**Kick-off memo: bench plane for general woodwork**

Our tool range has nothing for the hobby joiner or school workshop that flattens a rough board and then smooths it with one tool. We need a bench plane for that: two-handed, for softwood and hardwood, including boards with awkward grain that tears easily. Plan on 20,000 a year.

**Size.** Sole 320 to 400 mm long, no more than 70 mm wide, flat within 0.1 mm. Whole plane no more than 2.5 kg.

**Blade.** Owners must be able to fit common spare blades, which are 50 mm wide with an 11 mm lengthwise slot. The blade comes out for sharpening without tools.

**Settings.**
- Depth: from 0.5 mm inside the sole to 0.5 mm below it, by fingers alone, in steps of 0.05 mm.
- Squaring the edge to the sole: at least 1 degree each way, by fingers alone.
- Opening ahead of the edge: from 1 mm or less for fine work to 2 mm or more for coarse. A screwdriver is acceptable here.

**Loads.** 150 N forward push from the rear hand and 100 N downward from the front hand. Settings must hold under that push. Expect owners to overtighten whatever can be tightened.

**Surroundings.** Unheated, damp workshops with dust and shavings. Owners can be expected to wipe the tool with oil.

**Making it.** We are an ordinary hand-tool maker, with turning, milling, grinding, presswork and woodworking in house. Around us are suppliers for sand, die and investment casting, forging, cold heading, plastic moulding, sintering, heat treatment, plating and painting, and stockists of standard hardware.

# The design

**What the hands and the blade ask for**

The plane is pushed with 150 N and pressed with 100 N. If the blade lies at 45 degrees, the push has a component of 150 × cos 45° = 106 N that tries to slide it up its bed. The clamp must hold that, yet fingers must still move the blade in two directions. Most of the design follows from this conflict.

I set the bed at 45 degrees with the bevel down. A 25 degree bevel then leaves 20 degrees of clearance. A bevel-up blade is simpler, but its upper face carries the bevel, so a chipbreaker can't sit close behind the edge. For grain that tears I want one, adjustable from 0.3 to 3 mm behind the edge.

**A sole that stays flat**

A wooden body is light, but wood moves with damp and won't keep 0.1 mm. I take grey cast iron. A 400 mm sole would add only about 0.1 kg, but I settle on 355 × 62 mm, so that the plane stays handy for smoothing.

The floor is 4 mm thick. As a bare plate held at its ends, with 100 N at the front handle, it would sag about 0.9 mm. Cheeks only 16 mm high cut that to about 0.05 mm. Mine rise to 46 mm beside the blade. They are 4.2 mm thick at the floor and thin to 3.1 mm at the top of the hump, because the inside has draft and the outside is ground flat.

**Moving the mouth**

The opening can be changed by a sliding plate in the toe or by moving the blade's bed. A toe plate puts joints in the very surface that must be flat, so I make the bed a separate casting, the frog. Two M6 screws hold it through slots that allow 1 mm each way. The mouth's front lip stands 1.5 mm ahead of the edge at mid-setting, so the gap runs from 0.5 to 2.5 mm. An M5 screw behind the frog moves it through a forked tab.

The frog's toe stands on a step milled 3 mm above the sole. The bed therefore starts 7 mm up the blade from the edge, and a rib in the body guides the frog.

**Clamping without a tool**

A cam cap is quick, but its stroke is fixed, so its force changes with each spare blade's thickness. A thumbscrew takes up the difference. The cap hooks under a pivot screw 61 mm up the bed, its lip presses 10 mm from the edge, over the frog's toe, and the thumbscrew acts at 119 mm.

Overtightened, the thumbscrew gives 800 N. The lip then gets 800 × 58 / 51 = 910 N and the pivot screw 1,710 N. Beside the pivot screw's seat the cap has 39 mm of metal, 6.6 mm thick: 46,400 N·mm gives about 165 MPa. That is too near the strength of grey iron, about 200 MPa, so the cap is ductile iron, which yields at about 250 MPa. With friction of 0.15 on two faces, 170 N at the thumbscrew already holds the 106 N. Oiled faces, at about 0.1, need 250 N, so 250 to 400 N is normal use.

Feeding the blade drags the cap along, which could walk its keyhole off the screw. The screw's head therefore sits in a round seat 1 mm deep.

**Depth and squaring by finger**

A 1 mm pitch screw pushing the blade directly would change the depth by 0.71 mm a turn. I put a rocking yoke between them, with arms of 23.3 mm at the nut and 13.5 mm at the blade. One turn now gives 0.58 mm along the bed, or 0.41 mm of depth, so 0.05 mm is 44 degrees of turn. The 28 mm brass nut sits within finger reach ahead of the rear handle. Its thread is left-handed, so clockwise deepens the cut. Under a fully tightened cap the blade needs 1,710 × 0.15 × 2 = 510 N, which is 296 N at the nut. With friction in its thread and on its collar, that takes about 34 N at the rim.

For squaring, a lever behind the blade carries a 10.7 mm disc in the 11 mm slot. Its arms are 56 mm to the middle of the thumb tab and 8.5 mm to the disc, or 6.6 to 1, so the 280 N or so of friction at the disc under the same cap takes about 43 N at the tab. The disc moves 3 mm each way before the lever meets the frog. On a 45 degree bed the edge tilts to the sole by only 0.7 of the blade's swing, so 2.25 mm of travel would give just 0.8 degrees. The frog's recess is therefore 18 mm wide round the 12 mm lever, and 21 mm round the 16 mm head of the chipbreaker screw, which swings with the blade. The chipbreaker's window turns round the yoke's tip as well, by up to 1.64 degrees. A tip 4.5 mm wide would use up 0.13 of the 0.15 mm of play there and jam, so it is 2.5 mm wide and uses 0.07 mm. Under the full 510 N it bends with about 410 MPa, which hardened alloy steel bears.

**Making 20,000 a year**

Body, frog and cap are sand cast, with draft, fillets and stock on the faces that are milled or ground. The body's thick places are those tapped for the handles, so each gets its own riser, as does the frog seat. Chills would risk hard spots in a sole that is ground. The front boss is cored out to 25 mm round its 12 mm spigot, which keeps it from becoming one heavy lump.

The blade is O1 tool steel, blanked from strip, hardened and ground. The chipbreaker comes from a progressive die, which wants one thickness throughout; lever and tab are blanked as well. The yoke is awkward in shape and highly stressed, so it is investment cast in alloy steel and hardened. Special steel screws are cold headed with rolled threads. The thumbscrew, depth nut and handle nuts are turned from brass bar. Both handles are acacia, one turned and one routed, each pulled down by an M6 rod and a sunk nut.

I buy the frog, tab and toe screws, the washers, the grooved yoke pin and the lever's rivet.

**Putting it together**

The disc is peened into the lever and the lever riveted to the frog. The tab is screwed on next, while its screwdriver still has a clear way; the depth nut's wheel would block it. Yoke, pin, depth nut and stud follow. The adjusting screw goes into the body first and both handles next, because the rear one slides down its leaning rod through the space that the lever will take. Then the frog is lowered over the screw and screwed down. The pivot screw follows, then blade and chipbreaker as a pair, the cap, and last the thumbscrew.

**Check against the memo**

- Sole size: met, 355 × 62 mm.
- Mass: met. I aimed at 2.1 kg; the volumes add up to about 2.26 kg.
- Flatness within 0.1 mm: to be tested on ground castings.
- Spare blades: met for the 50 mm width and 11 mm slot.
- Blade out without tools: met as far as lifting it out with its chipbreaker. Three turns back free the cap. Parting the blade from its chipbreaker afterwards takes a screwdriver. For sharpening that stays open: the screw needs a head that fingers can turn, or the buyer must allow the tool.
- Depth range: met. With the chipbreaker at 0.3 mm the feed allows about 1.1 mm below the sole, after play. With the frog right forward the chipbreaker meets the mouth sooner, at 0.5 + 0.3 × 0.71 = 0.7 mm. With it at 3 mm the edge still withdraws about 0.9 mm.
- Steps of 0.05 mm: met once the play is taken up.
- Squaring: met. After 0.15 mm of play the disc moves the blade 2.85 mm, 104.5 mm from the cap's lip. That swings it about 1.56 degrees each way and tilts the edge to the sole by 1.56 × sin 45° = 1.1 degrees.
- Opening: met, 0.5 to 2.5 mm.
- Holding under 150 N and 100 N: met for the depth by the friction sum, from 250 N at the thumbscrew; squaring, mouth and the whole plane under load are to be tested.
- Overtightening: the cap bears 800 N at the thumbscrew by the sum above; the handles under their nuts and the other screws are to be tested. The depth nut, forced against the end of the feed, can load the yoke's tip beyond 510 N, which has to be worked out before release.
- Damp: paint and plating cover much of it, but sole, cheeks, blade, chipbreaker, tab, yoke and its pin depend on the owner's oil. To be tested.

Some weak spots remain. Play in the depth drive adds up to an estimated 0.8 turn, and a yoke cast at the small end of its tolerance would pass a full turn. A tip more than 0.08 mm too large would jam at full skew, so the yoke's rounded ends must be sized after casting. The mouth screw points at the rear handle, so the screwdriver is held 19 degrees aside. The front handle fits its spigot loosely. The pivot screw and chipbreaker are soft steel and will mark. The cap stays in its seat only while the thumbscrew props it there. The rear rod's hole starts 25 degrees off square, so the body is drilled in a jig, with a bush that guides the drill down to the pad.

design.py (build123d, millimetres) builds the pieces and their assembly, and ends with product, the parts list, where each made piece names the folder of its shop programs. Its other words: bodies: what moves as one, the first standing still; joins: how the copies of a body hold; joints: a tree, each at 0 in the pose drawn; after: joints that move first; holds_by: the pair that keeps a setting, or hand, or load; lifts_off: kept on by its weight, or free to be pulled out; lifted: off the floor for this move; stops: copies that meet at the end of a range; loops: pins that close a linkage; followers: pushed along until they touch; order: each copy with the way it comes from, and how far; show: about six seconds of the product at work; comes_out: pulls right out; along: threaded on before the wire is fixed; pushed: stays until it is moved on; yearly: how many are made in a year; spec: the ratings, loads, sizes and flows of such a product; turn: leaves its place by turning.

FILE: design.py
"""No. 5 bench plane with a thumbscrew cap. The origin is the middle of the cutting edge; the toe points to -y."""
from math import asin, atan, cos, degrees, radians, sin, tan

from build123d import *


# What lies on the bed is placed by V, up the bed from the edge, and LEVEL (w), above the iron's face.
BED_ANGLE = 45
BED = Plane.XY.rotated((BED_ANGLE, 0, 0))


def on_bed(v, w):
    return tuple(BED.from_local_coords((0, v, w)))[1:]


# Threads are ISO metric coarse, but for the chipbreaker's M8 x 0.75; the depth stud's is left-handed
M4, M5, M6, M8 = 4, 5, 6, 8
PITCH = {M4: 0.7, M5: 0.8, M6: 1, M8: 0.75}
DRIVER_SLOT, DRIVER_DEPTH, CHAMFER = 1.2, 1.6, 0.5
DRAFT, ROOT_R, STOCK, SOLE_STOCK = 1.5, 2, 1.5, 2.5  # of the sand castings

# Iron: the standard 50 mm blade with an 11 mm slot. Outlines are corners (a, b, radius).
IRON_W, IRON_T, BEVEL, SLOT_W, SLOT_END = 50, 2, 25, 11, 165
IRON_TOP = [(IRON_W / 2, 148, 20), (18.5, 180, 6), (0, 187.5, 32)]
EYE_D, EYE_V = 17.5, 40  # passes the chipbreaker screw's head

# Chipbreaker
BREAKER_T = 2
BREAKER_TOP = [(IRON_W / 2, 92, 20), (17, 121, 6), (0, 128.5, 30)]
SETBACK, LIP_BEVEL = 1.5, 45  # the feed serves any setback from 0.3 to 3
ARCH_RISE, ARCH_ROOT_R, ARCH_R = 1.8, 4, 6
ARCH_LAND = 6.5  # the arch's flat top stays under the cap's lip through the whole feed
ARCH_UP, ARCH_DOWN, ARCH_SPRING = 15, 23, 3  # the nose is bent further than it sits, so that it presses
CLEAR_W, CLEAR_L, WINDOW_W, WINDOW_L = 12, 18, 12, 4  # openings for pivot screw and yoke
BREAKER_SCREW_V, BREAKER_SCREW_L, BREAKER_HEAD_D, BREAKER_HEAD_H = 82, 4.5, 16, 3.5  # a fine thread, as the plate is thin

# Cap, pivot screw and thumbscrew
CAP_TOP, CAP_LIP_LEVEL = 133, ARCH_RISE + BREAKER_T
CAP_LIP_V, CAP_UNDERCUT = 10, 2  # the lip bears with its front edge, behind the shaving's path and over the frog's toe
CAP_LAND, CAP_BEVEL = 0.5, 45
CAP_LIP = Plane(Location((0, CAP_LIP_V, CAP_LIP_LEVEL), (CAP_UNDERCUT, 0, 0)))
CAP_SIDE = [(IRON_W / 2, CAP_LIP_V - STOCK, 1), (IRON_W / 2, 71, 5), (11.5, 94, 55), (10.5, CAP_TOP - 2.5, 2), (0, CAP_TOP, 25)]
CAP_FACE = [(CAP_LIP_V - 3, 5.3, 0), (30, 9.7, 500), (135, 22.5, 0)]
CAP_BACK_LEVEL, CAP_TILT = 0.5, 6  # solid, with a flat back: it bears 800 N at the thumbscrew
CAP_BACK = Plane(Location((0, 0, CAP_BACK_LEVEL), (CAP_TILT, 0, 0)))
KEY_D, KEY_W, KEY_END, KEY_SHIFT = 11, 6.5, 79.5, 7  # the screw stands at the slot's lower end, below the keyhole's round
KEY_SEAT = 1  # the screw's head is sunk in a round seat, which holds the cap both ways as the iron is fed
PIVOT_V, PIVOT_LEVEL = 61, 12
PIVOT_HEAD_D, PIVOT_HEAD_H, PIVOT_DOME = 10.4, 3.6, 1.2
PIVOT_L, PIVOT_THREAD = 23, 14
THUMB_V, THUMB_L = 119, 22
THUMB_D, THUMB_BAND, THUMB_DOME = 19, 5.5, 2.5
THUMB_TIP_D, THUMB_NECK_D, THUMB_NECK_L = 4, 4.6, 2
THUMB_NUT_LEVEL = CAP_BACK_LEVEL + THUMB_V * tan(radians(CAP_TILT))
CAP_ROCK = degrees(atan((KEY_SEAT + 0.35) / (PIVOT_V - CAP_LIP_V)))  # about the lip, until the seat is clear of the head

# Body
WIDTH, TOE, HEEL, END_R = 62, -100.5, 254.5, 51
FLOOR, CHEEK_T, RIM_H, RIM_T = 4, 4.2, 6.5, 4
CHEEK = [(-90, 9.5), (-59, 14.5), (-34, 19), (-10, 28.5), (6, 38.5), (19, 44.5), (32, 46),
         (45, 43.5), (60, 37), (76, 29.5), (92, 24.5), (116, 20.5), (160, 16), (244, 8)]
RIB_Y, RIB_H, RIB_T = -31, 19.5, 4
KNOB_Y, BOSS_D, BOSS_Z = -56, 33, 10
SPIGOT_D, SPIGOT_Z = 12, 17
BOSS_HOLLOW_D = 25  # the boss is cored out round its spigot, and the knob stands on its ring
MOUTH_FRONT, MOUTH_BACK, MOUTH_W, MOUTH_R, MOUTH_LAND = -1.5, 5.8, 53, 1.5, 1
SEAT_W, SEAT_FRONT, SEAT_BACK, SEAT_Z, WEB_Z = 44, 35.5, 51, 19, 15
STEP_W, STEP_FRONT, STEP_BACK, STEP_Z, STEP_R = 50, 7, 22, 3, 8  # sunk in the floor, under the frog's toe
GUIDE_W, GUIDE_Z, GUIDE_PLAY = 8, 7.5, 0.2
PAD_W, PAD_FRONT, PAD_BACK, PAD_Z = 22, 105, 194, 14
PAD_HOLLOW_W, PAD_HOLLOW_L = 12, 46

# Frog
FROG_TOE, FROG_TOP = 7, 131  # the bed reaches under the cap's lip
FROG_SIDE = [(24, FROG_TOE, 2), (24, 93, 6), (13.5, 109, 10), (13.5, FROG_TOP, 5)]
FROG_BACK, FOOT_FRONT, WING_Z = 60, 33, 44
FOOT_LEVEL, WING_LEVEL, LUG_LEVEL, HEAD_LEVEL = -10, -8, -17, -11.5  # its underside, from toe to top
SPINE_W, SPINE_Z, LUG_END = 21, 33, 110
FROG_SCREW_X, FROG_SCREW_Y, FROG_SLOT_W, FROG_TRAVEL = 14, 43, 6.4, 1
POCKET_W, POCKET_L, POCKET_Z, WASHER_T = 13, 24, 25, 1.6
RECESS_W, RECESS_DEPTH = 21, 4.5
YOKE_GAP, YOKE_GAP_V, YOKE_GAP_L = 6.5, 99, 24

# Depth adjuster
YOKE_V, YOKE_LEVEL, YOKE_T, HUB_R = 102, -12.5, 6, 4.5
PIN_D, PIN_L, YOKE_BORE = 3, 20, 3.1
FORK_R, FORK_T, FORK_BALL, TIP_T, TIP_BALL = 9, 2.8, 6.85, 2.5, 3.85  # a wider tip jams in the chipbreaker's window at full skew
STUD_Z, STUD_L, STUD_IN = 40, 38, 9  # the stud is driven tight on the end of the frog's thread
NUT_TRAVEL, FEED = 5.2, 3  # each way, of the nut and of the iron
WHEEL_D, WHEEL_T, RING_W, RING_DEPTH = 28, 9, 0.8, 0.6
COLLAR_D, COLLAR_T, GROOVE_D, GROOVE_W = 16, 2.5, 10, 7
DISH_D, DISH_DEPTH = 21, 3
YOKE_Y, YOKE_Z = on_bed(YOKE_V, YOKE_LEVEL)
TIP_ARM, FORK_ARM = BREAKER_T / 2 - YOKE_LEVEL, YOKE_Z - STUD_Z
NUT_L, NUT_Y = 2 * COLLAR_T + GROOVE_W + WHEEL_T, YOKE_Y - GROOVE_W / 2 - COLLAR_T
SPINE_BACK = NUT_Y - NUT_TRAVEL
YOKE_SWING = degrees(asin(NUT_TRAVEL / FORK_ARM))

# Lateral adjuster
LEVER_LEVEL, LEVER_T, LEVER_ARM, LEVER_L = -5, 1.5, 8.5, 65  # pushed forward, it meets the iron before it yields
LEVER_W, LEVER_NARROW, LEVER_RECESS = 12, 7, 18  # the edge tilts to the sole by only 0.7 of the iron's skew
EAR_L, EAR_H, EAR_R, BEND_R = 18, 9, 5, 2.5
RIVET_V, RIVET_D, RIVET_HOLE, RIVET_HEAD_D, RIVET_HEAD_H = 123, 3, 3.1, 5.2, 1.8
DISC_D, DISC_T, DISC_SHANK, DISC_HOLE, PEEN_D, PEEN_H = 10.7, 3.2, 4, 4.1, 6, 1
RELIEF_W, RELIEF_L, RELIEF_DEPTH = 14, 8, 1.5
DISC_V, RIVET_GRIP = RIVET_V - LEVER_ARM, LEVER_LEVEL + LEVER_T - HEAD_LEVEL
LEVER_SWING = degrees(asin((LEVER_RECESS - LEVER_W) / 2 / LEVER_ARM))
SKEW = degrees(atan((LEVER_RECESS - LEVER_W) / 2 / (DISC_V - CAP_LIP_V)))  # the iron swivels under the cap's lip

# Mouth adjuster
ADJUSTER_D, ADJUSTER_L, ADJUSTER_NECK = 10, 15, 6
ADJUSTER_COLLAR, ADJUSTER_GROOVE, ADJUSTER_HEAD = 2, 3.3, 4
ADJUSTER_SLOT = 2.5  # deep enough for a 5.5 screwdriver that passes the tote 19 degrees aside
ADJUSTER_LEAN, ADJUSTER_OUT = 8, 7  # it points over the tote pad, for a long drill
TAB_T, TAB_W, TAB_L, TAB_GAP, TAB_HOLE = 3, 18, 16.5, 6.6, 4.5
TAB_Z, TAB_TOP, TAB_DROP = 24.5, 7, 12.5
TAB_FACE = Plane(Location((0, FROG_BACK, TAB_Z), (ADJUSTER_LEAN - 90, 0, 0)))
ADJUSTER = Plane(TAB_FACE.location * Pos(0, TAB_DROP, (TAB_T - ADJUSTER_GROOVE) / 2 - ADJUSTER_COLLAR))

# Handles
KNOB_H, KNOB_R, KNOB_WAIST, KNOB_WAIST_Z = 59, 19.5, 9.4, 18
BEAD_R, BEAD_H = 15.5, 3.5
SOCKET_D, SOCKET_DEPTH = 14, 8
TOTE_T, TOTE_R = 24, 10
TOTE_TOP = [(110, 88), (150, 105), (195, 119)]
TOTE_SIDE = [(PAD_FRONT, 4, 0), (PAD_FRONT, 28.5, 11), (153, 28.5, 14), (110, 124, 0), (184, 135, 0),
             (181, 107, 11), (157, 93, 13), (PAD_BACK, 32, 40), (PAD_BACK, 4, 0)]
TOE_SCREW_Y, TOE_SEAT_Z, TOE_SEAT_D, TOE_HOLE = 116, 27, 10, 5.5
BARREL_D, BARREL_DOME, BARREL_BORE = 11, 0.8, 11.5
KNOB_ROD_L, TOTE_ROD_L, BARREL_L = 53, 95, 16
ROD_IN, ROD_THREAD, ROD_HOLE, ROD_Y, ROD_LEAN = 8, 12, 7, 178, 25
KNOB_ROD = Plane(Pos(0, KNOB_Y, SPIGOT_Z))
TOTE_ROD = Plane(Location((0, ROD_Y, PAD_Z), (ROD_LEAN, 0, 0)))
KNOB_SEAT, TOTE_SEAT = KNOB_ROD_L - 2 * ROD_IN, TOTE_ROD_L - 2 * ROD_IN

# Tapped holes: mouth, size, depth of thread
UP, BACK = (0, 0, 1), (0, 1, 0)
FROG_SCREWS = [(x, FROG_SCREW_Y) for x in (-FROG_SCREW_X, FROG_SCREW_X)]
UPRIGHT_TAPS = [(KNOB_ROD, M6, 10), (Plane(Pos(0, TOE_SCREW_Y, PAD_Z)), M5, 8.5), *((Plane(Pos(x, y, SEAT_Z)), M6, 10.5) for x, y in FROG_SCREWS)]
SLANTED_TAPS = [(TOTE_ROD, M6, 9.5), (ADJUSTER.offset(-ADJUSTER_OUT), M5, 10.5)]
PIVOT_TAP = (Plane(BED * Pos(0, PIVOT_V, -IRON_T)), M6, 10.5)
STUD_TAP = (Plane((0, SPINE_BACK, STUD_Z), z_dir=BACK), M6, STUD_IN)
TAB_TAP = (TAB_FACE, M4, 7.5)
BARREL_TAP = (-Plane.XY, M6, ROD_IN + 1.5)

# The frog's recesses in the bed: v, width, length, corner radius, level of the floor
FROG_RECESSES = [(BREAKER_SCREW_V, RECESS_W, BREAKER_HEAD_D + 2 * FEED, 7, -IRON_T - RECESS_DEPTH),  # chipbreaker screw; its lower end stops the feed
                 (RIVET_V - 2, LEVER_RECESS, 30, 3, LEVER_LEVEL),  # lever; its sides stop the skew
                 (DISC_V, RELIEF_W, RELIEF_L, 3, LEVER_LEVEL - RELIEF_DEPTH),  # the disc's peened end
                 (YOKE_GAP_V, YOKE_GAP, YOKE_GAP_L, 3, LUG_LEVEL - 1)]  # yoke

LOW, HIGH = (Align.CENTER, Align.CENTER, Align.MIN), (Align.CENTER, Align.CENTER, Align.MAX)


def outline(corners):
    with BuildSketch() as sketch:
        with BuildLine():
            FilletPolyline([c[:2] for c in corners], radius=[c[2] for c in corners], close=True)
        make_face()
    return sketch.face() if sketch.face().normal_at().Z > 0 else -sketch.face()


def both_sides(half):
    return half + [(-a, b, radius) for a, b, radius in reversed(half) if a]


def turned(corners):
    """Corners (r, z, radius) revolved about z."""
    with BuildPart() as part:
        with BuildSketch(Plane.XZ):
            add(outline(corners))
        revolve(axis=Axis.Z)
    return part.part


def domed(d, base, band, rise):
    """A round head with a spherical top."""
    with BuildPart() as head:
        with BuildSketch(Plane.XZ):
            with BuildLine():
                Polyline((0, base + band + rise), (0, base), (d / 2, base), (d / 2, base + band))
                TangentArc((0, base + band + rise), (d / 2, base + band), tangent=(1, 0))
            make_face()
        revolve(axis=Axis.Z)
    return head.part


def driver_slot(top, depth=DRIVER_DEPTH):
    return Pos(0, 0, top) * Box(30, DRIVER_SLOT, 2 * depth, mode=Mode.PRIVATE)


def drilled_depth(d, depth):
    return depth + 1.6 * PITCH[d]


def tapped(mouth, d, depth):
    """A blind tapped hole, with its tap drill's run-on and point."""
    core, end = (d - PITCH[d]) / 2, drilled_depth(d, depth)
    return mouth * turned([(0, 2, 0), (0, -end - core * tan(radians(31)), 0), (core, -end, 0), (core, -depth, 0), (d / 2, -depth, 0), (d / 2, 2, 0)])


def body_casting():
    inside, lean, step, guide = WIDTH / 2 - CHEEK_T, tan(radians(DRAFT)), STEP_Z + STOCK, GUIDE_W / 2 + STOCK
    with BuildPart() as channel:  # the room between the cheeks, over floor, cross rib and web
        with BuildSketch(Plane.YZ):
            add(outline([(TOE - 5, 50, 0), (TOE - 5, FLOOR, 0), (RIB_Y - RIB_T / 2 - RIB_H * lean, FLOOR, 3), (RIB_Y - RIB_T / 2, RIB_H, 1.6),
                         (RIB_Y + RIB_T / 2, RIB_H, 1.6), (RIB_Y + RIB_T / 2 + RIB_H * lean, FLOOR, 3), (MOUTH_FRONT, FLOOR, 20), (MOUTH_BACK, step, 20),
                         (SEAT_FRONT - 1, step, 3), (SEAT_FRONT - 0.5, WEB_Z, 0), (SEAT_BACK + 0.5, WEB_Z, 0), (SEAT_BACK + 1, FLOOR, 3), (HEEL + 5, FLOOR, 0), (HEEL + 5, 50, 0)]))
        extrude(amount=WIDTH, both=True)
        with BuildSketch(Plane.XZ):
            add(outline(both_sides([(inside, FLOOR - 0.1, 0), (inside + 50 * lean, 50 + FLOOR, 0)])))
        extrude(amount=HEEL + 10, both=True, mode=Mode.INTERSECT)
        fillet([edge for edge in channel.edges() if abs(edge.center().X) > inside - 1 and edge.center().Z < RIB_H + 1], ROOT_R)
    with BuildPart() as throat:
        with BuildSketch(Plane.YZ):
            add(outline([(MOUTH_FRONT + 0.4, MOUTH_LAND, ROOT_R), (MOUTH_BACK, MOUTH_LAND, 0), (MOUTH_BACK + 12, MOUTH_LAND + 12, 0), (MOUTH_FRONT - 2.8, MOUTH_LAND + 12, 0)]))
        extrude(amount=WIDTH, both=True)
        with BuildSketch():
            Rectangle(MOUTH_W - 0.4, 50)
        extrude(amount=15, taper=-DRAFT, mode=Mode.INTERSECT)
    with BuildPart() as rim:
        add(turned([*((END_R - (z + SOLE_STOCK) * lean, z, radius) for z, radius in ((FLOOR - 1, 0), (RIM_H, 1.4))), (END_R - RIM_T, RIM_H, 1.4), (END_R - RIM_T - 1, FLOOR - 1, 0)]))
        with Locations((0, END_R)):
            Box(WIDTH - CHEEK_T, END_R, 20, mode=Mode.INTERSECT)
    with BuildPart() as casting:
        with BuildSketch(Plane.XY.offset(-SOLE_STOCK)):
            with Locations((0, (TOE + HEEL) / 2)):
                SlotOverall(HEEL - TOE, 2 * END_R, rotation=90)
                Rectangle(WIDTH + 2 * SOLE_STOCK, HEEL - TOE + 2, mode=Mode.INTERSECT)
        extrude(amount=50, taper=DRAFT)
        with BuildSketch(Plane.YZ):  # humped cheeks
            with BuildLine():
                Spline(CHEEK)
                Polyline(CHEEK[-1], (HEEL + 2, RIM_H), (HEEL + 2, -5), (TOE - 2, -5), (TOE - 2, RIM_H), CHEEK[0])
            make_face()
        extrude(amount=WIDTH, both=True, mode=Mode.INTERSECT)
        add(channel.part, mode=Mode.SUBTRACT)
        with Locations(Pos(0, HEEL - END_R), Location((0, TOE + END_R), 180)):
            add(rim.part)
        with Locations((0, KNOB_Y)):  # knob boss and spigot
            add(turned([(0, FLOOR - 1, 0), (BOSS_D / 2 + 3, FLOOR - 1, 0), (BOSS_D / 2 + 3, FLOOR, 0), (BOSS_D / 2 + 0.5, FLOOR, ROOT_R), (BOSS_D / 2, BOSS_Z, 1),
                        (BOSS_HOLLOW_D / 2, BOSS_Z, 0.5), (BOSS_HOLLOW_D / 2 - 0.3, FLOOR, ROOT_R), (SPIGOT_D / 2 + 0.4, FLOOR, ROOT_R),
                        (SPIGOT_D / 2, SPIGOT_Z + STOCK, 0), (0, SPIGOT_Z + STOCK, 0)]))
        for wide, front, back, base, top, corner in ((SEAT_W, SEAT_FRONT, SEAT_BACK, WEB_Z, SEAT_Z + STOCK, 3),  # frog seat
                                                     (PAD_W, PAD_FRONT, PAD_BACK, FLOOR, PAD_Z + STOCK, TOTE_R)):  # tote pad
            with BuildSketch(Plane.XY.offset(base)):
                with Locations((0, (front + back) / 2)):
                    RectangleRounded(wide, back - front, corner)
            extrude(amount=top - base, taper=DRAFT)
        with BuildSketch(Plane.XY.offset(PAD_Z + STOCK)):  # the pad is hollow between its screws
            with Locations((0, (TOE_SCREW_Y + ROD_Y) / 2)):
                SlotOverall(PAD_HOLLOW_L, PAD_HOLLOW_W, rotation=90)
        extrude(amount=FLOOR - PAD_Z - STOCK, taper=2 * DRAFT, mode=Mode.SUBTRACT)
        roots = casting.edges().filter_by_position(Axis.Z, FLOOR - 0.01, FLOOR + 0.01).filter_by_position(Axis.Y, PAD_FRONT - 1, PAD_BACK + 1)
        fillet([edge for edge in roots if abs(edge.center().X) < PAD_W], ROOT_R)
        with BuildSketch(Plane.XZ.offset(-SEAT_FRONT)):  # the guide rib ties the step to the seat
            add(outline(both_sides([(guide + 3, STEP_Z, 0), (guide + 3, step, 0), (guide + 0.1, step, ROOT_R), (guide, GUIDE_Z, 0.8)])))
        extrude(amount=SEAT_FRONT - STEP_FRONT)
        add(throat.part, mode=Mode.SUBTRACT)
    return casting.part


def make_body():
    with BuildPart() as body:
        add(body_casting())
        Box(WIDTH, 2 * HEEL, 60, align=LOW, mode=Mode.INTERSECT)  # ground sole and cheeks
        with BuildSketch():  # the mouth's corners are round
            with Locations((0, (MOUTH_FRONT + MOUTH_BACK) / 2)):
                RectangleRounded(MOUTH_W, MOUTH_BACK - MOUTH_FRONT, MOUTH_R)
        extrude(amount=FLOOR, mode=Mode.SUBTRACT)
        for wide, front, back, top in ((SEAT_W, SEAT_FRONT, SEAT_BACK, SEAT_Z), (PAD_W, PAD_FRONT, PAD_BACK, PAD_Z)):
            with Locations((0, (front + back) / 2, top)):  # milled seats
                Box(wide, back - front, 6, align=LOW, mode=Mode.SUBTRACT)
        with Locations(KNOB_ROD):  # the spigot's top is milled too
            Cylinder(SPIGOT_D, 2 * STOCK, align=LOW, mode=Mode.SUBTRACT)
        with BuildSketch(Plane.XY.offset(STEP_Z)):  # step, on both sides of the guide rib
            with Locations([(side * (GUIDE_W + STEP_W) / 4, (STEP_FRONT + STEP_BACK) / 2) for side in (-1, 1)]):
                RectangleRounded((STEP_W - GUIDE_W) / 2, STEP_BACK - STEP_FRONT + 2 * STEP_R, STEP_R)
        extrude(amount=GUIDE_Z, mode=Mode.SUBTRACT)
        add([tapped(*hole) for hole in UPRIGHT_TAPS + SLANTED_TAPS], mode=Mode.SUBTRACT)
    return body.part


def frog_casting():
    rise = lambda w: w / cos(radians(BED_ANGLE))  # z - y along a face parallel to the bed
    back = lambda z: FROG_BACK + (TAB_Z - z) * tan(radians(ADJUSTER_LEAN))
    toe, foot, face = STEP_Z - STOCK, SEAT_Z - STOCK, STOCK - IRON_T
    with BuildPart() as spine:  # carries stud, yoke and lever
        with BuildSketch(Plane.YZ):
            add(outline([(FROG_BACK - 6, SPINE_Z, 0), (SPINE_BACK, SPINE_Z, 2), (SPINE_BACK, STUD_Z + COLLAR_D / 2 + 2, 3), (*on_bed(YOKE_V - 3, LUG_LEVEL), 10),
                         (*on_bed(LUG_END, LUG_LEVEL), 3), (*on_bed(LUG_END + 4, HEAD_LEVEL), 3), (*on_bed(FROG_TOP, HEAD_LEVEL), 0), (*on_bed(FROG_TOP, WING_LEVEL + 1), 0), (*on_bed(PIVOT_V, WING_LEVEL + 1), 0)]))
        extrude(amount=SPINE_W, both=True)
        with BuildSketch(BED.offset(WING_LEVEL + 2)):
            add(outline(both_sides([(SPINE_W / 2, 50, 0), (SPINE_W / 2, FROG_TOP - 3, 4)])))
        extrude(amount=-25, taper=DRAFT, mode=Mode.INTERSECT)
    with BuildPart() as casting:
        with BuildSketch(BED.offset(face)):
            add(outline(both_sides(FROG_SIDE)))
        extrude(amount=-32, taper=DRAFT)
        with BuildSketch(Plane.YZ):  # toe, foot and wings
            add(outline([(toe - rise(0), toe, 0), (toe - rise(FOOT_LEVEL), toe, 0), (foot - rise(FOOT_LEVEL), foot, 0), (back(foot), foot, 0),
                         (back(WING_Z), WING_Z, 3), (*on_bed(FROG_TOP + 1, WING_LEVEL), 0), (*on_bed(FROG_TOP + 1, 0), 0)]))
        extrude(amount=IRON_W, both=True, mode=Mode.INTERSECT)
        add(spine.part)
        fillet([edge for edge in casting.edges(Select.NEW) if edge.center().Z > SPINE_Z + 0.1], ROOT_R)
    return casting.part

def make_frog():
    with BuildPart() as frog:
        add(frog_casting())
        split(bisect_by=BED.offset(-IRON_T), keep=Keep.BOTTOM)  # milled bed, toe and foot
        with Locations((0, 0, STEP_Z), (0, FOOT_FRONT, SEAT_Z)):
            Box(IRON_W, FROG_BACK, SEAT_Z, align=(Align.CENTER, Align.MIN, Align.MAX), mode=Mode.SUBTRACT)
        for v, wide, long, corner, floor in FROG_RECESSES:
            with BuildSketch(BED.offset(floor)):
                with Locations((0, v)):
                    RectangleRounded(wide, long, corner)
            extrude(amount=-floor, mode=Mode.SUBTRACT)
        with BuildSketch(Plane.XY.offset(POCKET_Z)):  # screw pockets
            with Locations([(x, y + FROG_TRAVEL - POCKET_L / 2) for x, y in FROG_SCREWS]):
                SlotCenterToCenter(POCKET_L, POCKET_W, rotation=90)
        extrude(amount=30, mode=Mode.SUBTRACT)
        with BuildSketch(Plane.XY.offset(SEAT_Z)):  # their slots limit the mouth's range
            with Locations(FROG_SCREWS):
                SlotOverall(M6 + 2 * FROG_TRAVEL, FROG_SLOT_W, rotation=90)
        extrude(amount=POCKET_Z - SEAT_Z, mode=Mode.SUBTRACT)
        with Locations((0, STEP_BACK, GUIDE_Z + 1)):  # notch for the guide rib
            Box(GUIDE_W + GUIDE_PLAY, 2 * STEP_BACK, GUIDE_Z, align=HIGH, mode=Mode.SUBTRACT)
        with Locations(BED * Pos(0, RIVET_V)):
            Hole(RIVET_HOLE / 2)
        with Locations(Location((0, YOKE_Y, YOKE_Z), (0, 90, 0))):
            Hole(PIN_D / 2)
        add([tapped(*hole) for hole in (PIVOT_TAP, STUD_TAP, TAB_TAP)], mode=Mode.SUBTRACT)
    return frog.part


def make_iron():
    with BuildPart() as iron:
        with BuildSketch():
            add(outline(both_sides([(IRON_W / 2, 0, 0), *IRON_TOP])))
            with Locations((0, (EYE_V + SLOT_END) / 2)):
                SlotOverall(SLOT_END - EYE_V, SLOT_W, rotation=90, mode=Mode.SUBTRACT)
            with Locations((0, EYE_V)):
                Circle(EYE_D / 2, mode=Mode.SUBTRACT)
        extrude(amount=-IRON_T)
        with BuildSketch(Plane.YZ):  # bevel down
            Polygon((0, 0), (0, -IRON_T), (IRON_T / tan(radians(BEVEL)), -IRON_T), align=None)
        extrude(amount=IRON_W, both=True, mode=Mode.SUBTRACT)
    return iron.part


def arch():
    """The chipbreaker's underside: v of the arch's root, and the straight lengths behind and before its land."""
    up, down, root = radians(ARCH_UP), radians(ARCH_DOWN), ARCH_ROOT_R + BREAKER_T
    back = (ARCH_RISE - (root + ARCH_R) * (1 - cos(up))) / sin(up)
    front = (ARCH_RISE - ARCH_R * (1 - cos(down))) / sin(down)
    return SETBACK + front * cos(down) + ARCH_R * sin(down) + ARCH_LAND + (ARCH_R + root) * sin(up) + back * cos(up), back, front


def make_chipbreaker():
    root, back, front = arch()
    with BuildPart() as breaker:
        with BuildSketch():
            add(outline(both_sides([(IRON_W / 2, root, 0), *BREAKER_TOP])))
            with Locations((0, PIVOT_V)):
                SlotOverall(CLEAR_L, CLEAR_W, rotation=90, mode=Mode.SUBTRACT)
            with Locations((0, BREAKER_SCREW_V)):
                Circle(M8 / 2, mode=Mode.SUBTRACT)
            with Locations((0, YOKE_V)):
                RectangleRounded(WINDOW_W, WINDOW_L, 1, mode=Mode.SUBTRACT)
        extrude(amount=BREAKER_T)
        with BuildSketch(Plane.YZ):  # the arched nose presses on the iron across its width
            with BuildLine():
                under = JernArc((root, 0), (-1, 0), ARCH_ROOT_R + BREAKER_T, -ARCH_UP)
                over = JernArc((root, BREAKER_T), (-1, 0), ARCH_ROOT_R, -ARCH_UP)
                Line(under @ 0, over @ 0)
                ends = []
                for side, radius in ((under, ARCH_R), (over, ARCH_R + BREAKER_T)):
                    rise = PolarLine(side @ 1, back, direction=side % 1)
                    shoulder = JernArc(rise @ 1, rise % 1, radius, ARCH_UP)
                    land = PolarLine(shoulder @ 1, ARCH_LAND, direction=shoulder % 1)
                    nose = JernArc(land @ 1, land % 1, radius, ARCH_DOWN)
                    ends.append(PolarLine(nose @ 1, front, direction=nose % 1) @ 1)
                Line(ends)
            make_face()
        extrude(amount=IRON_W / 2, both=True)
        split(bisect_by=Plane(Location((0, SETBACK, 0), (LIP_BEVEL, 0, 0))), keep=Keep.BOTTOM)  # ground lip
    return breaker.part


def make_chipbreaker_screw():
    r = BREAKER_HEAD_D / 2
    with BuildPart() as screw:
        add(turned([(0, -BREAKER_SCREW_L, 0), (M8 / 2, -BREAKER_SCREW_L, 0), (M8 / 2, 0, 0), (r, 0, 0.3), (r, BREAKER_HEAD_H, 0.8), (0, BREAKER_HEAD_H, 0)]))
        add(driver_slot(BREAKER_HEAD_H), mode=Mode.SUBTRACT)
    return screw.part


def cap_casting():
    with BuildPart() as casting:
        with BuildSketch(CAP_BACK):
            add(outline(both_sides(CAP_SIDE)))
        extrude(amount=10, taper=DRAFT)
        with BuildSketch(Plane.YZ):
            add(outline([(CAP_FACE[0][0], 0, 0), *CAP_FACE, (CAP_FACE[-1][0], 0, 0)]))
        extrude(amount=IRON_W, both=True, mode=Mode.INTERSECT)
    return casting.part


def make_cap():
    with BuildPart() as cap:
        add(cap_casting())
        split(bisect_by=CAP_LIP)  # the lip is undercut, trimmed and bevelled
        for angle in (90, CAP_BEVEL):
            split(bisect_by=Plane(CAP_LIP.location * Location((0, 0, CAP_LAND), (angle, 0, 0))), keep=Keep.BOTTOM)
        with BuildSketch():  # keyhole
            with Locations((0, PIVOT_V + KEY_SHIFT)):
                Circle(KEY_D / 2)
            SlotCenterPoint((0, (PIVOT_V + KEY_END - KEY_W / 2) / 2), (0, PIVOT_V), KEY_W)
        extrude(amount=THUMB_L, mode=Mode.SUBTRACT)
        with BuildSketch(Plane.XY.offset(PIVOT_LEVEL + KEY_SEAT)):  # the head's way from the round to its seat
            SlotCenterPoint((0, PIVOT_V + KEY_SHIFT / 2), (0, PIVOT_V), KEY_D)
        extrude(amount=PIVOT_HEAD_H, mode=Mode.SUBTRACT)
        with Locations((0, PIVOT_V, PIVOT_LEVEL)):
            Cylinder(KEY_D / 2, KEY_SEAT, align=LOW, mode=Mode.SUBTRACT)
        with Locations((0, THUMB_V)):
            Hole(M6 / 2)
    return cap.part


def make_pivot_screw():
    with BuildPart() as screw:
        add(domed(PIVOT_HEAD_D, 0, PIVOT_HEAD_H - PIVOT_DOME, PIVOT_DOME))
        Cylinder(M6 / 2, PIVOT_L, align=HIGH)
        add(driver_slot(PIVOT_HEAD_H), mode=Mode.SUBTRACT)
    return screw.part


def make_thumbscrew():
    with BuildPart() as screw:
        add(domed(THUMB_D, 0, THUMB_BAND, THUMB_DOME))  # its band is knurled
        chamfer(screw.faces().sort_by(Axis.Z)[0].edges(), CHAMFER)
        add(turned([(0, 0, 0), (THUMB_NECK_D / 2, 0, 0), (THUMB_NECK_D / 2, -THUMB_NECK_L, 0), (M6 / 2, -THUMB_NECK_L, 0),
                    (M6 / 2, (M6 - THUMB_TIP_D) / 2 - THUMB_L, 0), (THUMB_TIP_D / 2, -THUMB_L, 0), (0, -THUMB_L, 0)]))
    return screw.part


def yoke_blank():
    tip, ball = TIP_BALL / 2, FORK_BALL / 2
    with BuildPart() as yoke:
        with BuildSketch(Plane.YZ):
            Circle(HUB_R)
            with Locations(Rot(0, 0, BED_ANGLE)):  # tip
                Polygon((-3, 0), (3, 0), (1.5, TIP_ARM), (-1.5, TIP_ARM), align=None)
                with Locations((0, TIP_ARM)):
                    Circle(tip)
            add(outline(both_sides([(4, 0, 0), (FORK_T / 2, COLLAR_D / 2 + 1 - FORK_ARM, 0), (FORK_T / 2, -FORK_ARM, 0)])))
            with Locations((0, -FORK_ARM)):
                Circle(ball)
        extrude(amount=FORK_R, both=True)
        with BuildSketch(Plane.XZ):  # the fork straddles the nut's neck
            add(outline(both_sides([(TIP_T / 2, TIP_ARM, 0), (TIP_T / 2, HUB_R + 2, 0), (YOKE_T / 2, HUB_R + 0.5, 0), (YOKE_T / 2, FORK_R + 2 - FORK_ARM, 2), (FORK_R, FORK_R - 3 - FORK_ARM, 6), (FORK_R, -FORK_ARM - ball, 0)])))
            with Locations((0, -FORK_ARM - 5)):
                SlotCenterToCenter(10, GROOVE_D + 1, rotation=90, mode=Mode.SUBTRACT)
        extrude(amount=TIP_ARM, both=True, mode=Mode.INTERSECT)
    return yoke.part


def make_yoke():
    with BuildPart() as yoke:
        add(yoke_blank())
        with Locations(Rot(0, 90, 0)):
            Hole(YOKE_BORE / 2)
    return yoke.part


def make_depth_nut():
    wheel = NUT_L - WHEEL_T
    with BuildPart() as nut:
        add(turned([(M6 / 2, 0, 0), (COLLAR_D / 2, 0, 0), (COLLAR_D / 2, COLLAR_T, 0), (GROOVE_D / 2, COLLAR_T, 0), (GROOVE_D / 2, wheel - COLLAR_T, 0),
                    (COLLAR_D / 2, wheel - COLLAR_T, 0), (COLLAR_D / 2, wheel, 0), (WHEEL_D / 2, wheel, 0), (WHEEL_D / 2, NUT_L, 0),
                    (DISH_D / 2, NUT_L, 0), (DISH_D / 2, NUT_L - DISH_DEPTH, 0), (M6 / 2, NUT_L - DISH_DEPTH, 0)]))
        chamfer(nut.edges().filter_by(GeomType.CIRCLE).group_by(SortBy.RADIUS)[-1], CHAMFER)
        for third in (1, 2):  # two rings part the knurl into three bands
            with BuildSketch(Plane.XZ):
                with Locations((WHEEL_D / 2, wheel + third * WHEEL_T / 3)):
                    Rectangle(2 * RING_DEPTH, RING_W)
            revolve(axis=Axis.Z, mode=Mode.SUBTRACT)
    return nut.part


def make_rod(length):
    with BuildPart() as rod:
        Cylinder(M6 / 2, length, align=LOW)
        chamfer(rod.edges().filter_by(GeomType.CIRCLE), CHAMFER)
    return rod.part


def make_depth_stud():
    with BuildPart() as stud:
        Cylinder(M6 / 2, STUD_L, align=LOW)
        add(driver_slot(STUD_L), mode=Mode.SUBTRACT)
    return stud.part


def make_knob_rod():
    return make_rod(KNOB_ROD_L)


def make_tote_rod():
    return make_rod(TOTE_ROD_L)


def make_lateral_lever():
    edge = LEVER_NARROW / 2
    with BuildPart() as ear:  # thumb tab, bent down
        with BuildSketch(Plane.XZ.offset(-LEVER_L)):
            add(outline([(0, 0, 0), (edge + BEND_R, 0, BEND_R), (edge + BEND_R, -EAR_H, 0), (edge + BEND_R + LEVER_T, -EAR_H, 0),
                         (edge + BEND_R + LEVER_T, LEVER_T, BEND_R + LEVER_T), (0, LEVER_T, 0)]))
        extrude(amount=EAR_L)
        fillet(ear.edges().filter_by(Axis.X).group_by(Axis.Z)[0], EAR_R)
    with BuildPart() as lever:
        with BuildSketch():
            add(outline(both_sides([(LEVER_W / 2, -LEVER_ARM, 0), (LEVER_W / 2, 0, 0), (edge, LEVER_L - EAR_L, 0), (edge, LEVER_L, 0)])))
            with Locations((0, -LEVER_ARM)):
                Circle(LEVER_W / 2)
                Circle(DISC_HOLE / 2, mode=Mode.SUBTRACT)
            Circle(RIVET_HOLE / 2, mode=Mode.SUBTRACT)
        extrude(amount=LEVER_T)
        add(ear.part)
    return lever.part


def make_lateral_disc():
    return turned([(0, DISC_T, 0), (DISC_D / 2, DISC_T, 0.5), (DISC_D / 2, 0, 0.3), (DISC_SHANK / 2, 0, 0), (DISC_SHANK / 2, -LEVER_T, 0),
                   (PEEN_D / 2, -LEVER_T, 0), (PEEN_D / 2, -LEVER_T - PEEN_H, 0.6), (0, -LEVER_T - PEEN_H, 0)])


def make_tab():
    with BuildPart() as tab:
        with BuildSketch():
            add(outline(both_sides([(TAB_W / 2, -TAB_TOP, 5), (TAB_W / 2, TAB_L, 1)])))
            Circle(TAB_HOLE / 2, mode=Mode.SUBTRACT)
            with Locations((0, TAB_DROP + 5)):
                SlotCenterToCenter(10, TAB_GAP, rotation=90, mode=Mode.SUBTRACT)
        extrude(amount=TAB_T)
    return tab.part


def make_adjusting_screw():
    r, head = ADJUSTER_D / 2, ADJUSTER_COLLAR + ADJUSTER_GROOVE
    with BuildPart() as screw:
        add(turned([(0, -ADJUSTER_L, 0), (M5 / 2, -ADJUSTER_L, 0), (M5 / 2, 0, 0), (r, 0, 0), (r, ADJUSTER_COLLAR, 0), (ADJUSTER_NECK / 2, ADJUSTER_COLLAR, 0),
                    (ADJUSTER_NECK / 2, head, 0), (r, head, 0), (r, head + ADJUSTER_HEAD, 0.5), (0, head + ADJUSTER_HEAD, 0)]))
        add(driver_slot(head + ADJUSTER_HEAD, ADJUSTER_SLOT), mode=Mode.SUBTRACT)
    return screw.part


def knob_profile():
    """From the base to the crown: bead, flared foot, waist and ball."""
    centre = KNOB_H + 0.8 - KNOB_R
    with BuildLine() as profile:
        ThreePointArc((BEAD_R - 0.7, 0), (BEAD_R, BEAD_H / 2), (BEAD_R - 0.7, BEAD_H))
        FilletPolyline((BEAD_R - 0.7, BEAD_H), (BEAD_R - 0.7, BEAD_H + 1.3), (KNOB_WAIST - 2.6, KNOB_WAIST_Z), (KNOB_R, centre - 5), (KNOB_R, centre), radius=[1, 14, 14])
        RadiusArc((KNOB_R, centre), (BARREL_BORE / 2, centre + (KNOB_R**2 - BARREL_BORE**2 / 4) ** 0.5), -KNOB_R)
    return profile.wire()


def make_knob():
    with BuildPart() as knob:
        with BuildSketch(Plane.XZ):
            with BuildLine():
                rim = add(knob_profile()).vertices().sort_by(Axis.Y)
                Polyline(rim[0], (0, 0), (0, rim[-1].Y), rim[-1])
            make_face()
        revolve(axis=Axis.Z)
        Hole(ROD_HOLE / 2)
        Cylinder(SOCKET_D / 2, SOCKET_DEPTH, align=LOW, mode=Mode.SUBTRACT)
        with Locations((0, 0, SPIGOT_Z - BOSS_Z + KNOB_SEAT)):
            Cylinder(BARREL_BORE / 2, BARREL_L + 2, align=LOW, mode=Mode.SUBTRACT)
    return knob.part


def tote_outline():
    with BuildSketch() as side:
        with BuildLine():
            ThreePointArc(TOTE_TOP)
            Polyline(TOTE_TOP[-1], (PAD_BACK + 5, TOTE_TOP[-1][1]), (PAD_BACK + 5, PAD_Z), (PAD_FRONT - 5, PAD_Z), (PAD_FRONT - 5, TOTE_TOP[0][1]), TOTE_TOP[0])
        make_face()
        add(outline(TOTE_SIDE), mode=Mode.INTERSECT)
    return side.face()


def make_tote():
    with BuildPart() as tote:
        with BuildSketch(Plane.YZ):
            add(outline(TOTE_SIDE))
        extrude(amount=TOTE_T / 2, both=True)
        rims = tote.edges().filter_by(Plane.YZ)
        fillet(rims.filter_by_position(Axis.Z, 5, 125), TOTE_R)  # front and back of the grip
        with BuildSketch(Plane.YZ):  # foot and horn
            add(tote_outline())
        extrude(amount=TOTE_T, both=True, mode=Mode.INTERSECT)
        with Locations(TOTE_ROD):
            Hole(ROD_HOLE / 2)
        with Locations(TOTE_ROD.offset(TOTE_SEAT)):
            Cylinder(BARREL_BORE / 2, 30, align=LOW, mode=Mode.SUBTRACT)
        with Locations((0, TOE_SCREW_Y, TOE_SEAT_Z)):
            Cylinder(TOE_HOLE / 2, TOE_SEAT_Z, align=HIGH, mode=Mode.SUBTRACT)
            Cylinder(TOE_SEAT_D / 2, 5, align=LOW, mode=Mode.SUBTRACT)
    return tote.part


def make_barrel_nut():
    with BuildPart() as nut:
        add(domed(BARREL_D, 0, BARREL_L - BARREL_DOME, BARREL_DOME))
        add([tapped(*BARREL_TAP), driver_slot(BARREL_L)], mode=Mode.SUBTRACT)
    return nut.part


def make_pan_screw(d, length, head_d, head_h):
    """ISO 7045."""
    with BuildPart() as screw:
        add(turned([(0, -length, 0), (0.4 * d, -length, 0), (d / 2, 0.1 * d - length, 0), (d / 2, 0, 0), (head_d / 2, 0, 0), (head_d / 2, head_h, 0.55 * head_h), (0, head_h, 0)]))
        with Locations((0, 0, head_h)):
            for turn in (0, 90):
                Box(d, d / 5, head_h, rotation=(0, 0, turn), mode=Mode.SUBTRACT)
    return screw.part


def make_washer():
    """ISO 7089 M6."""
    return turned([(3.2, 0, 0), (6, 0, 0), (6, WASHER_T, 0), (3.2, WASHER_T, 0)])


def make_yoke_pin():
    """ISO 8745. Three tapered grooves in its last half raise ridges to 3.2, which grip a drilled hole; drawn plain"""
    with BuildPart() as pin:
        Cylinder(PIN_D / 2, PIN_L, align=LOW)
        chamfer(pin.edges().filter_by(GeomType.CIRCLE), 0.3)
    return pin.part


def make_rivet():
    """As set, and named by its grip: the blank is 3 x 12, and its last 4 mm make the second head."""
    with BuildPart() as rivet:
        add(domed(RIVET_HEAD_D, 0, 0.1, RIVET_HEAD_H - 0.1))
        mirror(about=Plane.XY.offset(-RIVET_GRIP / 2))
        Cylinder(RIVET_D / 2, RIVET_GRIP, align=HIGH)
    return rivet.part

if __name__ == "__main__":
    bed, rearward = BED.location, Rot(-90, 0, 0)
    frog_screw, washer, barrel_nut = make_pan_screw(M6, 16, 12, 4.6), make_washer(), make_barrel_nut()
    assembly = Compound(children=[
        Location() * make_body(),  # Body-1
        Location() * make_frog(),  # Frog-1
        *[Pos(x, y, POCKET_Z) * washer for x, y in FROG_SCREWS],  # Frog washer
        *[Pos(x, y, POCKET_Z + WASHER_T) * frog_screw for x, y in FROG_SCREWS],  # Frog screw
        ADJUSTER.location * make_adjusting_screw(),  # Adjusting screw-1
        TAB_FACE.location * make_tab(),  # Tab-1
        TAB_FACE.offset(TAB_T).location * make_pan_screw(M4, 8, 8, 3.1),  # Tab screw-1
        Pos(0, SPINE_BACK - STUD_IN, STUD_Z) * rearward * make_depth_stud(),  # Depth stud-1
        Pos(0, NUT_Y, STUD_Z) * rearward * make_depth_nut(),  # Depth nut-1
        Pos(0, YOKE_Y, YOKE_Z) * make_yoke(),  # Yoke-1
        Pos(-PIN_L / 2, YOKE_Y, YOKE_Z) * Rot(0, 90, 0) * make_yoke_pin(),  # Yoke pin-1
        bed * Pos(0, RIVET_V, LEVER_LEVEL) * make_lateral_lever(),  # Lateral lever-1
        bed * Pos(0, DISC_V, LEVER_LEVEL + LEVER_T) * make_lateral_disc(),  # Lateral disc-1
        bed * Pos(0, RIVET_V, LEVER_LEVEL + LEVER_T) * make_rivet(),  # Lever rivet-1
        bed * make_iron(),  # Iron-1
        bed * make_chipbreaker(),  # Chipbreaker-1
        bed * Pos(0, BREAKER_SCREW_V, -IRON_T) * Rot(180, 0, 0) * make_chipbreaker_screw(),  # Chipbreaker screw-1
        bed * Pos(0, PIVOT_V, PIVOT_LEVEL) * Rot(0, 0, -40) * make_pivot_screw(),  # Pivot screw-1
        bed * make_cap(),  # Cap-1
        bed * Pos(0, THUMB_V, BREAKER_T + THUMB_L) * make_thumbscrew(),  # Thumbscrew-1
        Pos(0, KNOB_Y, BOSS_Z) * make_knob(),  # Knob-1
        KNOB_ROD.offset(-ROD_IN).location * make_knob_rod(),  # Knob rod-1
        Location() * make_tote(),  # Tote-1
        TOTE_ROD.offset(-ROD_IN).location * make_tote_rod(),  # Tote rod-1
        *[seat.location * barrel_nut for seat in (KNOB_ROD.offset(KNOB_SEAT), TOTE_ROD.offset(TOTE_SEAT))],  # Barrel nut
        Pos(0, TOE_SCREW_Y, TOE_SEAT_Z) * make_pan_screw(M5, 20, 9.5, 3.7),  # Toe screw-1
    ])


def thread(d, start, end, male=True):
    return {"male": male, "d": d, "pitch": PITCH[d], "from": start, "to": end}


def shank(d, start, end, male=True):
    return thread(d, (0, 0, start), (0, 0, end), male)


def female(*holes):
    return [thread(d, mouth.origin, mouth.offset(-depth).origin, False) for mouth, d, depth in holes]


def made(name, material, finish, *threads, **more):
    return {name: {"folder": name.lower().replace(" ", "_"), "material": material, "finish": finish, **({"threads": threads} if threads else {}), **more}}


def at(v, w):
    return (0, *on_bed(v, w))


def put(*copies, way=UP, travel=40):
    return {"put": copies, "from": way, "travel": travel}


NORMAL, ALONG, ACROSS = BED.z_dir, BED.y_dir, (1, 0, 0)
WIRE, BRASS = "cold-heading steel C10C", "brass C360"
NUT_TURNS, ADJUSTER_TURNS = 360 * NUT_TRAVEL / PITCH[M6], 360 * FROG_TRAVEL * cos(radians(ADJUSTER_LEAN)) / PITCH[M5]
product = {
    "name": "No. 5 bench plane",
    "yearly": 20000,
    "pieces": {
        **made("Body", "cast iron", "bright steel", *female(*UPRIGHT_TAPS, *SLANTED_TAPS), inside="black paint"),  # ground iron on sole and cheeks; floor, rib, toe and heel are black too
        **made("Frog", "cast iron", "black paint", *female(PIVOT_TAP, STUD_TAP, TAB_TAP)),
        **made("Iron", "tool steel O1", "steel"),
        **made("Chipbreaker", "steel C45", "steel", thread(M8, (0, BREAKER_SCREW_V, 0), (0, BREAKER_SCREW_V, BREAKER_T), False)),
        **made("Chipbreaker screw", WIRE, "zinc steel", shank(M8, -BREAKER_SCREW_L, -1)),
        **made("Cap", "ductile iron", "chrome", thread(M6, (0, THUMB_V, THUMB_NUT_LEVEL), (0, THUMB_V, THUMB_L - 1), False)),
        **made("Pivot screw", WIRE, "nickel", shank(M6, -PIVOT_L, PIVOT_THREAD - PIVOT_L)),
        **made("Thumbscrew", BRASS, "brass", shank(M6, -THUMB_L, -THUMB_NECK_L)),
        **made("Depth stud", WIRE, "zinc steel", shank(M6, 0, STUD_L)),
        **made("Depth nut", BRASS, "brass", shank(M6, 0, NUT_L - DISH_DEPTH, False)),
        **made("Yoke", "alloy steel 42CrMo4", "blackened steel"),
        **made("Lateral lever", "steel C45", "nickel"),
        **made("Lateral disc", WIRE, "zinc steel", set=True),
        **made("Adjusting screw", WIRE, "zinc steel", shank(M5, -ADJUSTER_L, -1)),
        **made("Tab", "steel C45", "blackened steel"),
        **made("Knob", "acacia", "acacia"),
        **made("Tote", "acacia", "acacia"),
        **made("Knob rod", WIRE, "zinc steel", shank(M6, 0, ROD_THREAD), shank(M6, KNOB_ROD_L - ROD_THREAD, KNOB_ROD_L)),
        **made("Tote rod", WIRE, "zinc steel", shank(M6, 0, ROD_THREAD), shank(M6, TOTE_ROD_L - ROD_THREAD, TOTE_ROD_L)),
        **made("Barrel nut", BRASS, "brass", *female(BARREL_TAP)),
        "Frog screw": {"bought": "ISO7045 M6x16"},
        "Frog washer": {"bought": "ISO7089 M6"},
        "Tab screw": {"bought": "ISO7045 M4x8"},  # class 8.8
        "Toe screw": {"bought": "ISO7045 M5x20"},
        "Yoke pin": {"bought": "grooved pin 3 x 20, half-length taper grooves, ISO 8745", "material": "steel", "finish": "steel", "grams": 1.1},
        "Lever rivet": {"bought": "RIVET 3x8"},  # 8 is the grip between its two heads
    },
    "bodies": {
        "body": ["Body-1"],
        "frog": ["Frog-1", "Tab-1", "Tab screw-1", "Depth stud-1", "Yoke pin-1", "Lever rivet-1", "Pivot screw-1"],  # the pivot screw is not seated: its height is set once
        "cap": ["Cap-1"],
        "adjusting screw": ["Adjusting screw-1"],
        "depth nut": ["Depth nut-1"],
        "yoke": ["Yoke-1"],
        "lever": ["Lateral lever-1", "Lateral disc-1"],
        "iron": ["Iron-1", "Chipbreaker-1", "Chipbreaker screw-1"],  # with the screw slack, the iron slides for setback and wear
        "thumbscrew": ["Thumbscrew-1"],
    },
    "joins": [["Yoke pin-1", "Frog-1", "press"], ["Lateral disc-1", "Lateral lever-1", "stake"]],
    "joints": [
        {"name": "mouth screw", "type": "screw", "on": "body", "moves": "adjusting screw", "at": ADJUSTER.origin, "axis": ADJUSTER.z_dir, "pitch": PITCH[M5], "range": [-ADJUSTER_TURNS, ADJUSTER_TURNS]},
        {"name": "mouth", "type": "slide", "on": "body", "moves": "frog", "at": (0, FROG_SCREW_Y, SEAT_Z), "axis": BACK, "range": [-FROG_TRAVEL, FROG_TRAVEL], "holds_by": ["Frog washer-1", "Frog-1"]},
        # The plane is picked up to set depth and skew, which take the edge below the sole.
        {"name": "depth", "type": "screw", "on": "frog", "moves": "depth nut", "at": (0, NUT_Y, STUD_Z), "axis": (0, -1, 0), "pitch": -PITCH[M6], "range": [-NUT_TURNS, NUT_TURNS], "lifted": True},
        {"name": "yoke", "type": "hinge", "on": "frog", "moves": "yoke", "at": (0, YOKE_Y, YOKE_Z), "axis": ACROSS, "range": [-YOKE_SWING, YOKE_SWING]},
        {"name": "lateral", "type": "hinge", "on": "frog", "moves": "lever", "at": at(RIVET_V, LEVER_LEVEL), "axis": NORMAL, "range": [-LEVER_SWING, LEVER_SWING], "holds_by": ["Lever rivet-1", "Lateral lever-1"], "lifted": True},
        {"name": "iron", "type": "turn-slide", "on": "frog", "moves": "iron", "at": at(CAP_LIP_V, -IRON_T), "axis": ALONG, "about": NORMAL, "range": {"slide": [-FEED, FEED], "turn": [-SKEW, SKEW]}, "holds_by": ["Thumbscrew-1", "Chipbreaker-1"], "lifted": True},
        # Three turns back, the cap rocks on its lip out of the head's seat; slid down the bed, it lifts off square to it.
        {"name": "unhook", "type": "turn-slide", "on": "frog", "moves": "cap", "at": at(CAP_LIP_V, CAP_LIP_LEVEL), "axis": -ALONG, "about": ACROSS, "range": {"slide": [0, KEY_SHIFT], "turn": [-CAP_ROCK, 0]},
         "after": {"clamp": 1080, "unhook.turn": -CAP_ROCK}, "lifts_off": True, "holds_by": ["Thumbscrew-1", "Chipbreaker-1"]},
        {"name": "clamp", "type": "screw", "on": "cap", "moves": "thumbscrew", "at": at(THUMB_V, BREAKER_T), "axis": NORMAL, "pitch": PITCH[M6], "range": [0, 360 * (THUMB_L - BREAKER_T) / PITCH[M6]], "comes_out": True},
    ],
    "followers": [
        {"joint": "mouth", "between": ["Tab-1", "Adjusting screw-1"], "pushed": True},
        {"joint": "yoke", "between": ["Yoke-1", "Depth nut-1"], "pushed": True},
        {"joint": "iron.slide", "between": ["Chipbreaker-1", "Yoke-1"], "pushed": True},
    ],
    "loops": [{"between": ["iron", "lever"], "type": "slot", "at": at(DISC_V, -IRON_T / 2), "axis": NORMAL, "along": ALONG}],
    "stops": [
        {"joint": "depth", "at": -NUT_TURNS, "between": ["Depth nut-1", "Frog-1"]},
        {"joint": "depth", "at": NUT_TURNS, "between": ["Chipbreaker screw-1", "Frog-1"]},
        *({"joint": "lateral", "at": side * LEVER_SWING, "between": ["Lateral lever-1", "Frog-1"]} for side in (-1, 1)),
        *({"joint": "mouth", "at": side * FROG_TRAVEL, "between": ["Frog-1", "Frog screw-1"]} for side in (-1, 1)),
        {"joint": "clamp", "at": 0, "between": ["Thumbscrew-1", "Chipbreaker-1"]},
    ],
    "order": [
        {"put": ["Body-1"]},
        put("Adjusting screw-1", way=ADJUSTER.z_dir, travel=15),
        put("Knob rod-1"), put("Knob-1", travel=60), put("Barrel nut-1"),
        put("Tote rod-1", way=TOTE_ROD.z_dir), put("Tote-1", way=TOTE_ROD.z_dir, travel=100), put("Barrel nut-2", way=TOTE_ROD.z_dir), put("Toe screw-1", travel=25),
        {"group": "lever", "steps": [{"put": ["Lateral lever-1"]}, put("Lateral disc-1", way=NORMAL)]},
        {"group": "frog", "steps": [
            {"put": ["Frog-1"]}, put("@lever", way=NORMAL), put("Lever rivet-1", way=NORMAL), put("Tab-1", way=BACK), put("Tab screw-1", way=TAB_FACE.z_dir, travel=9),
            put("Yoke-1", way=-NORMAL), put("Yoke pin-1", way=ACROSS), put("Depth nut-1", way=(0, 0, -1)), put("Depth stud-1", way=BACK)]},
        put("@frog", way=-TAB_FACE.y_dir, travel=60), put("Frog washer-1", "Frog washer-2"), put("Frog screw-1", "Frog screw-2"), put("Pivot screw-1", way=NORMAL),
        {"group": "iron", "steps": [{"put": ["Chipbreaker-1"]}, put("Iron-1", way=-NORMAL), put("Chipbreaker screw-1", way=-NORMAL)]},
        {**put("@iron", travel=60), "turn": {"at": at(0, 0), "axis": ACROSS, "angle": 17}},  # swung down over the pivot screw's head
        {"put": ["Cap-1"], "turn": {"at": at(CAP_LIP_V, CAP_LIP_LEVEL), "axis": ACROSS, "angle": -CAP_ROCK}, "path": [ALONG * -KEY_SHIFT, NORMAL * 40]},
        put("Thumbscrew-1", way=NORMAL),
    ],
    "spec": {
        "size": [HEEL - TOE, WIDTH, None], "grams": 2100,
        "work": [{"drive": "depth", "by": "finger", "out": "iron.slide", "travel": 5.5, "newtons": 510}],  # friction under a fully tightened cap
        "loads": [{"on": "Tote-1", "newtons": 150, "way": (0, -1, 0), "at": TOTE_ROD.offset(TOTE_SEAT * 0.7).origin}, {"on": "Knob-1", "newtons": 100, "way": (0, 0, -1), "at": (0, KNOB_Y, BOSS_Z + KNOB_H)},
                  {"joint": "clamp", "newton_metres": 0.67}, {"joint": "depth", "newton_metres": 1}, {"joint": "mouth screw", "newton_metres": 1}, {"joint": "lateral", "newtons": 60}],
    },
    "show": [
        {"move": {"clamp": 720}, "seconds": 0.5}, {"move": {"clamp": 0}, "seconds": 0.5},
        {"move": {"depth": -NUT_TURNS / 2}, "seconds": 0.8}, {"move": {"depth": NUT_TURNS / 2}, "seconds": 1.4}, {"move": {"lateral": LEVER_SWING}, "seconds": 0.6},
        {"move": {"lateral": -LEVER_SWING}, "seconds": 0.9}, {"move": {"lateral": 0}, "seconds": 0.6}, {"move": {"depth": 0}, "seconds": 0.8},
    ],
}
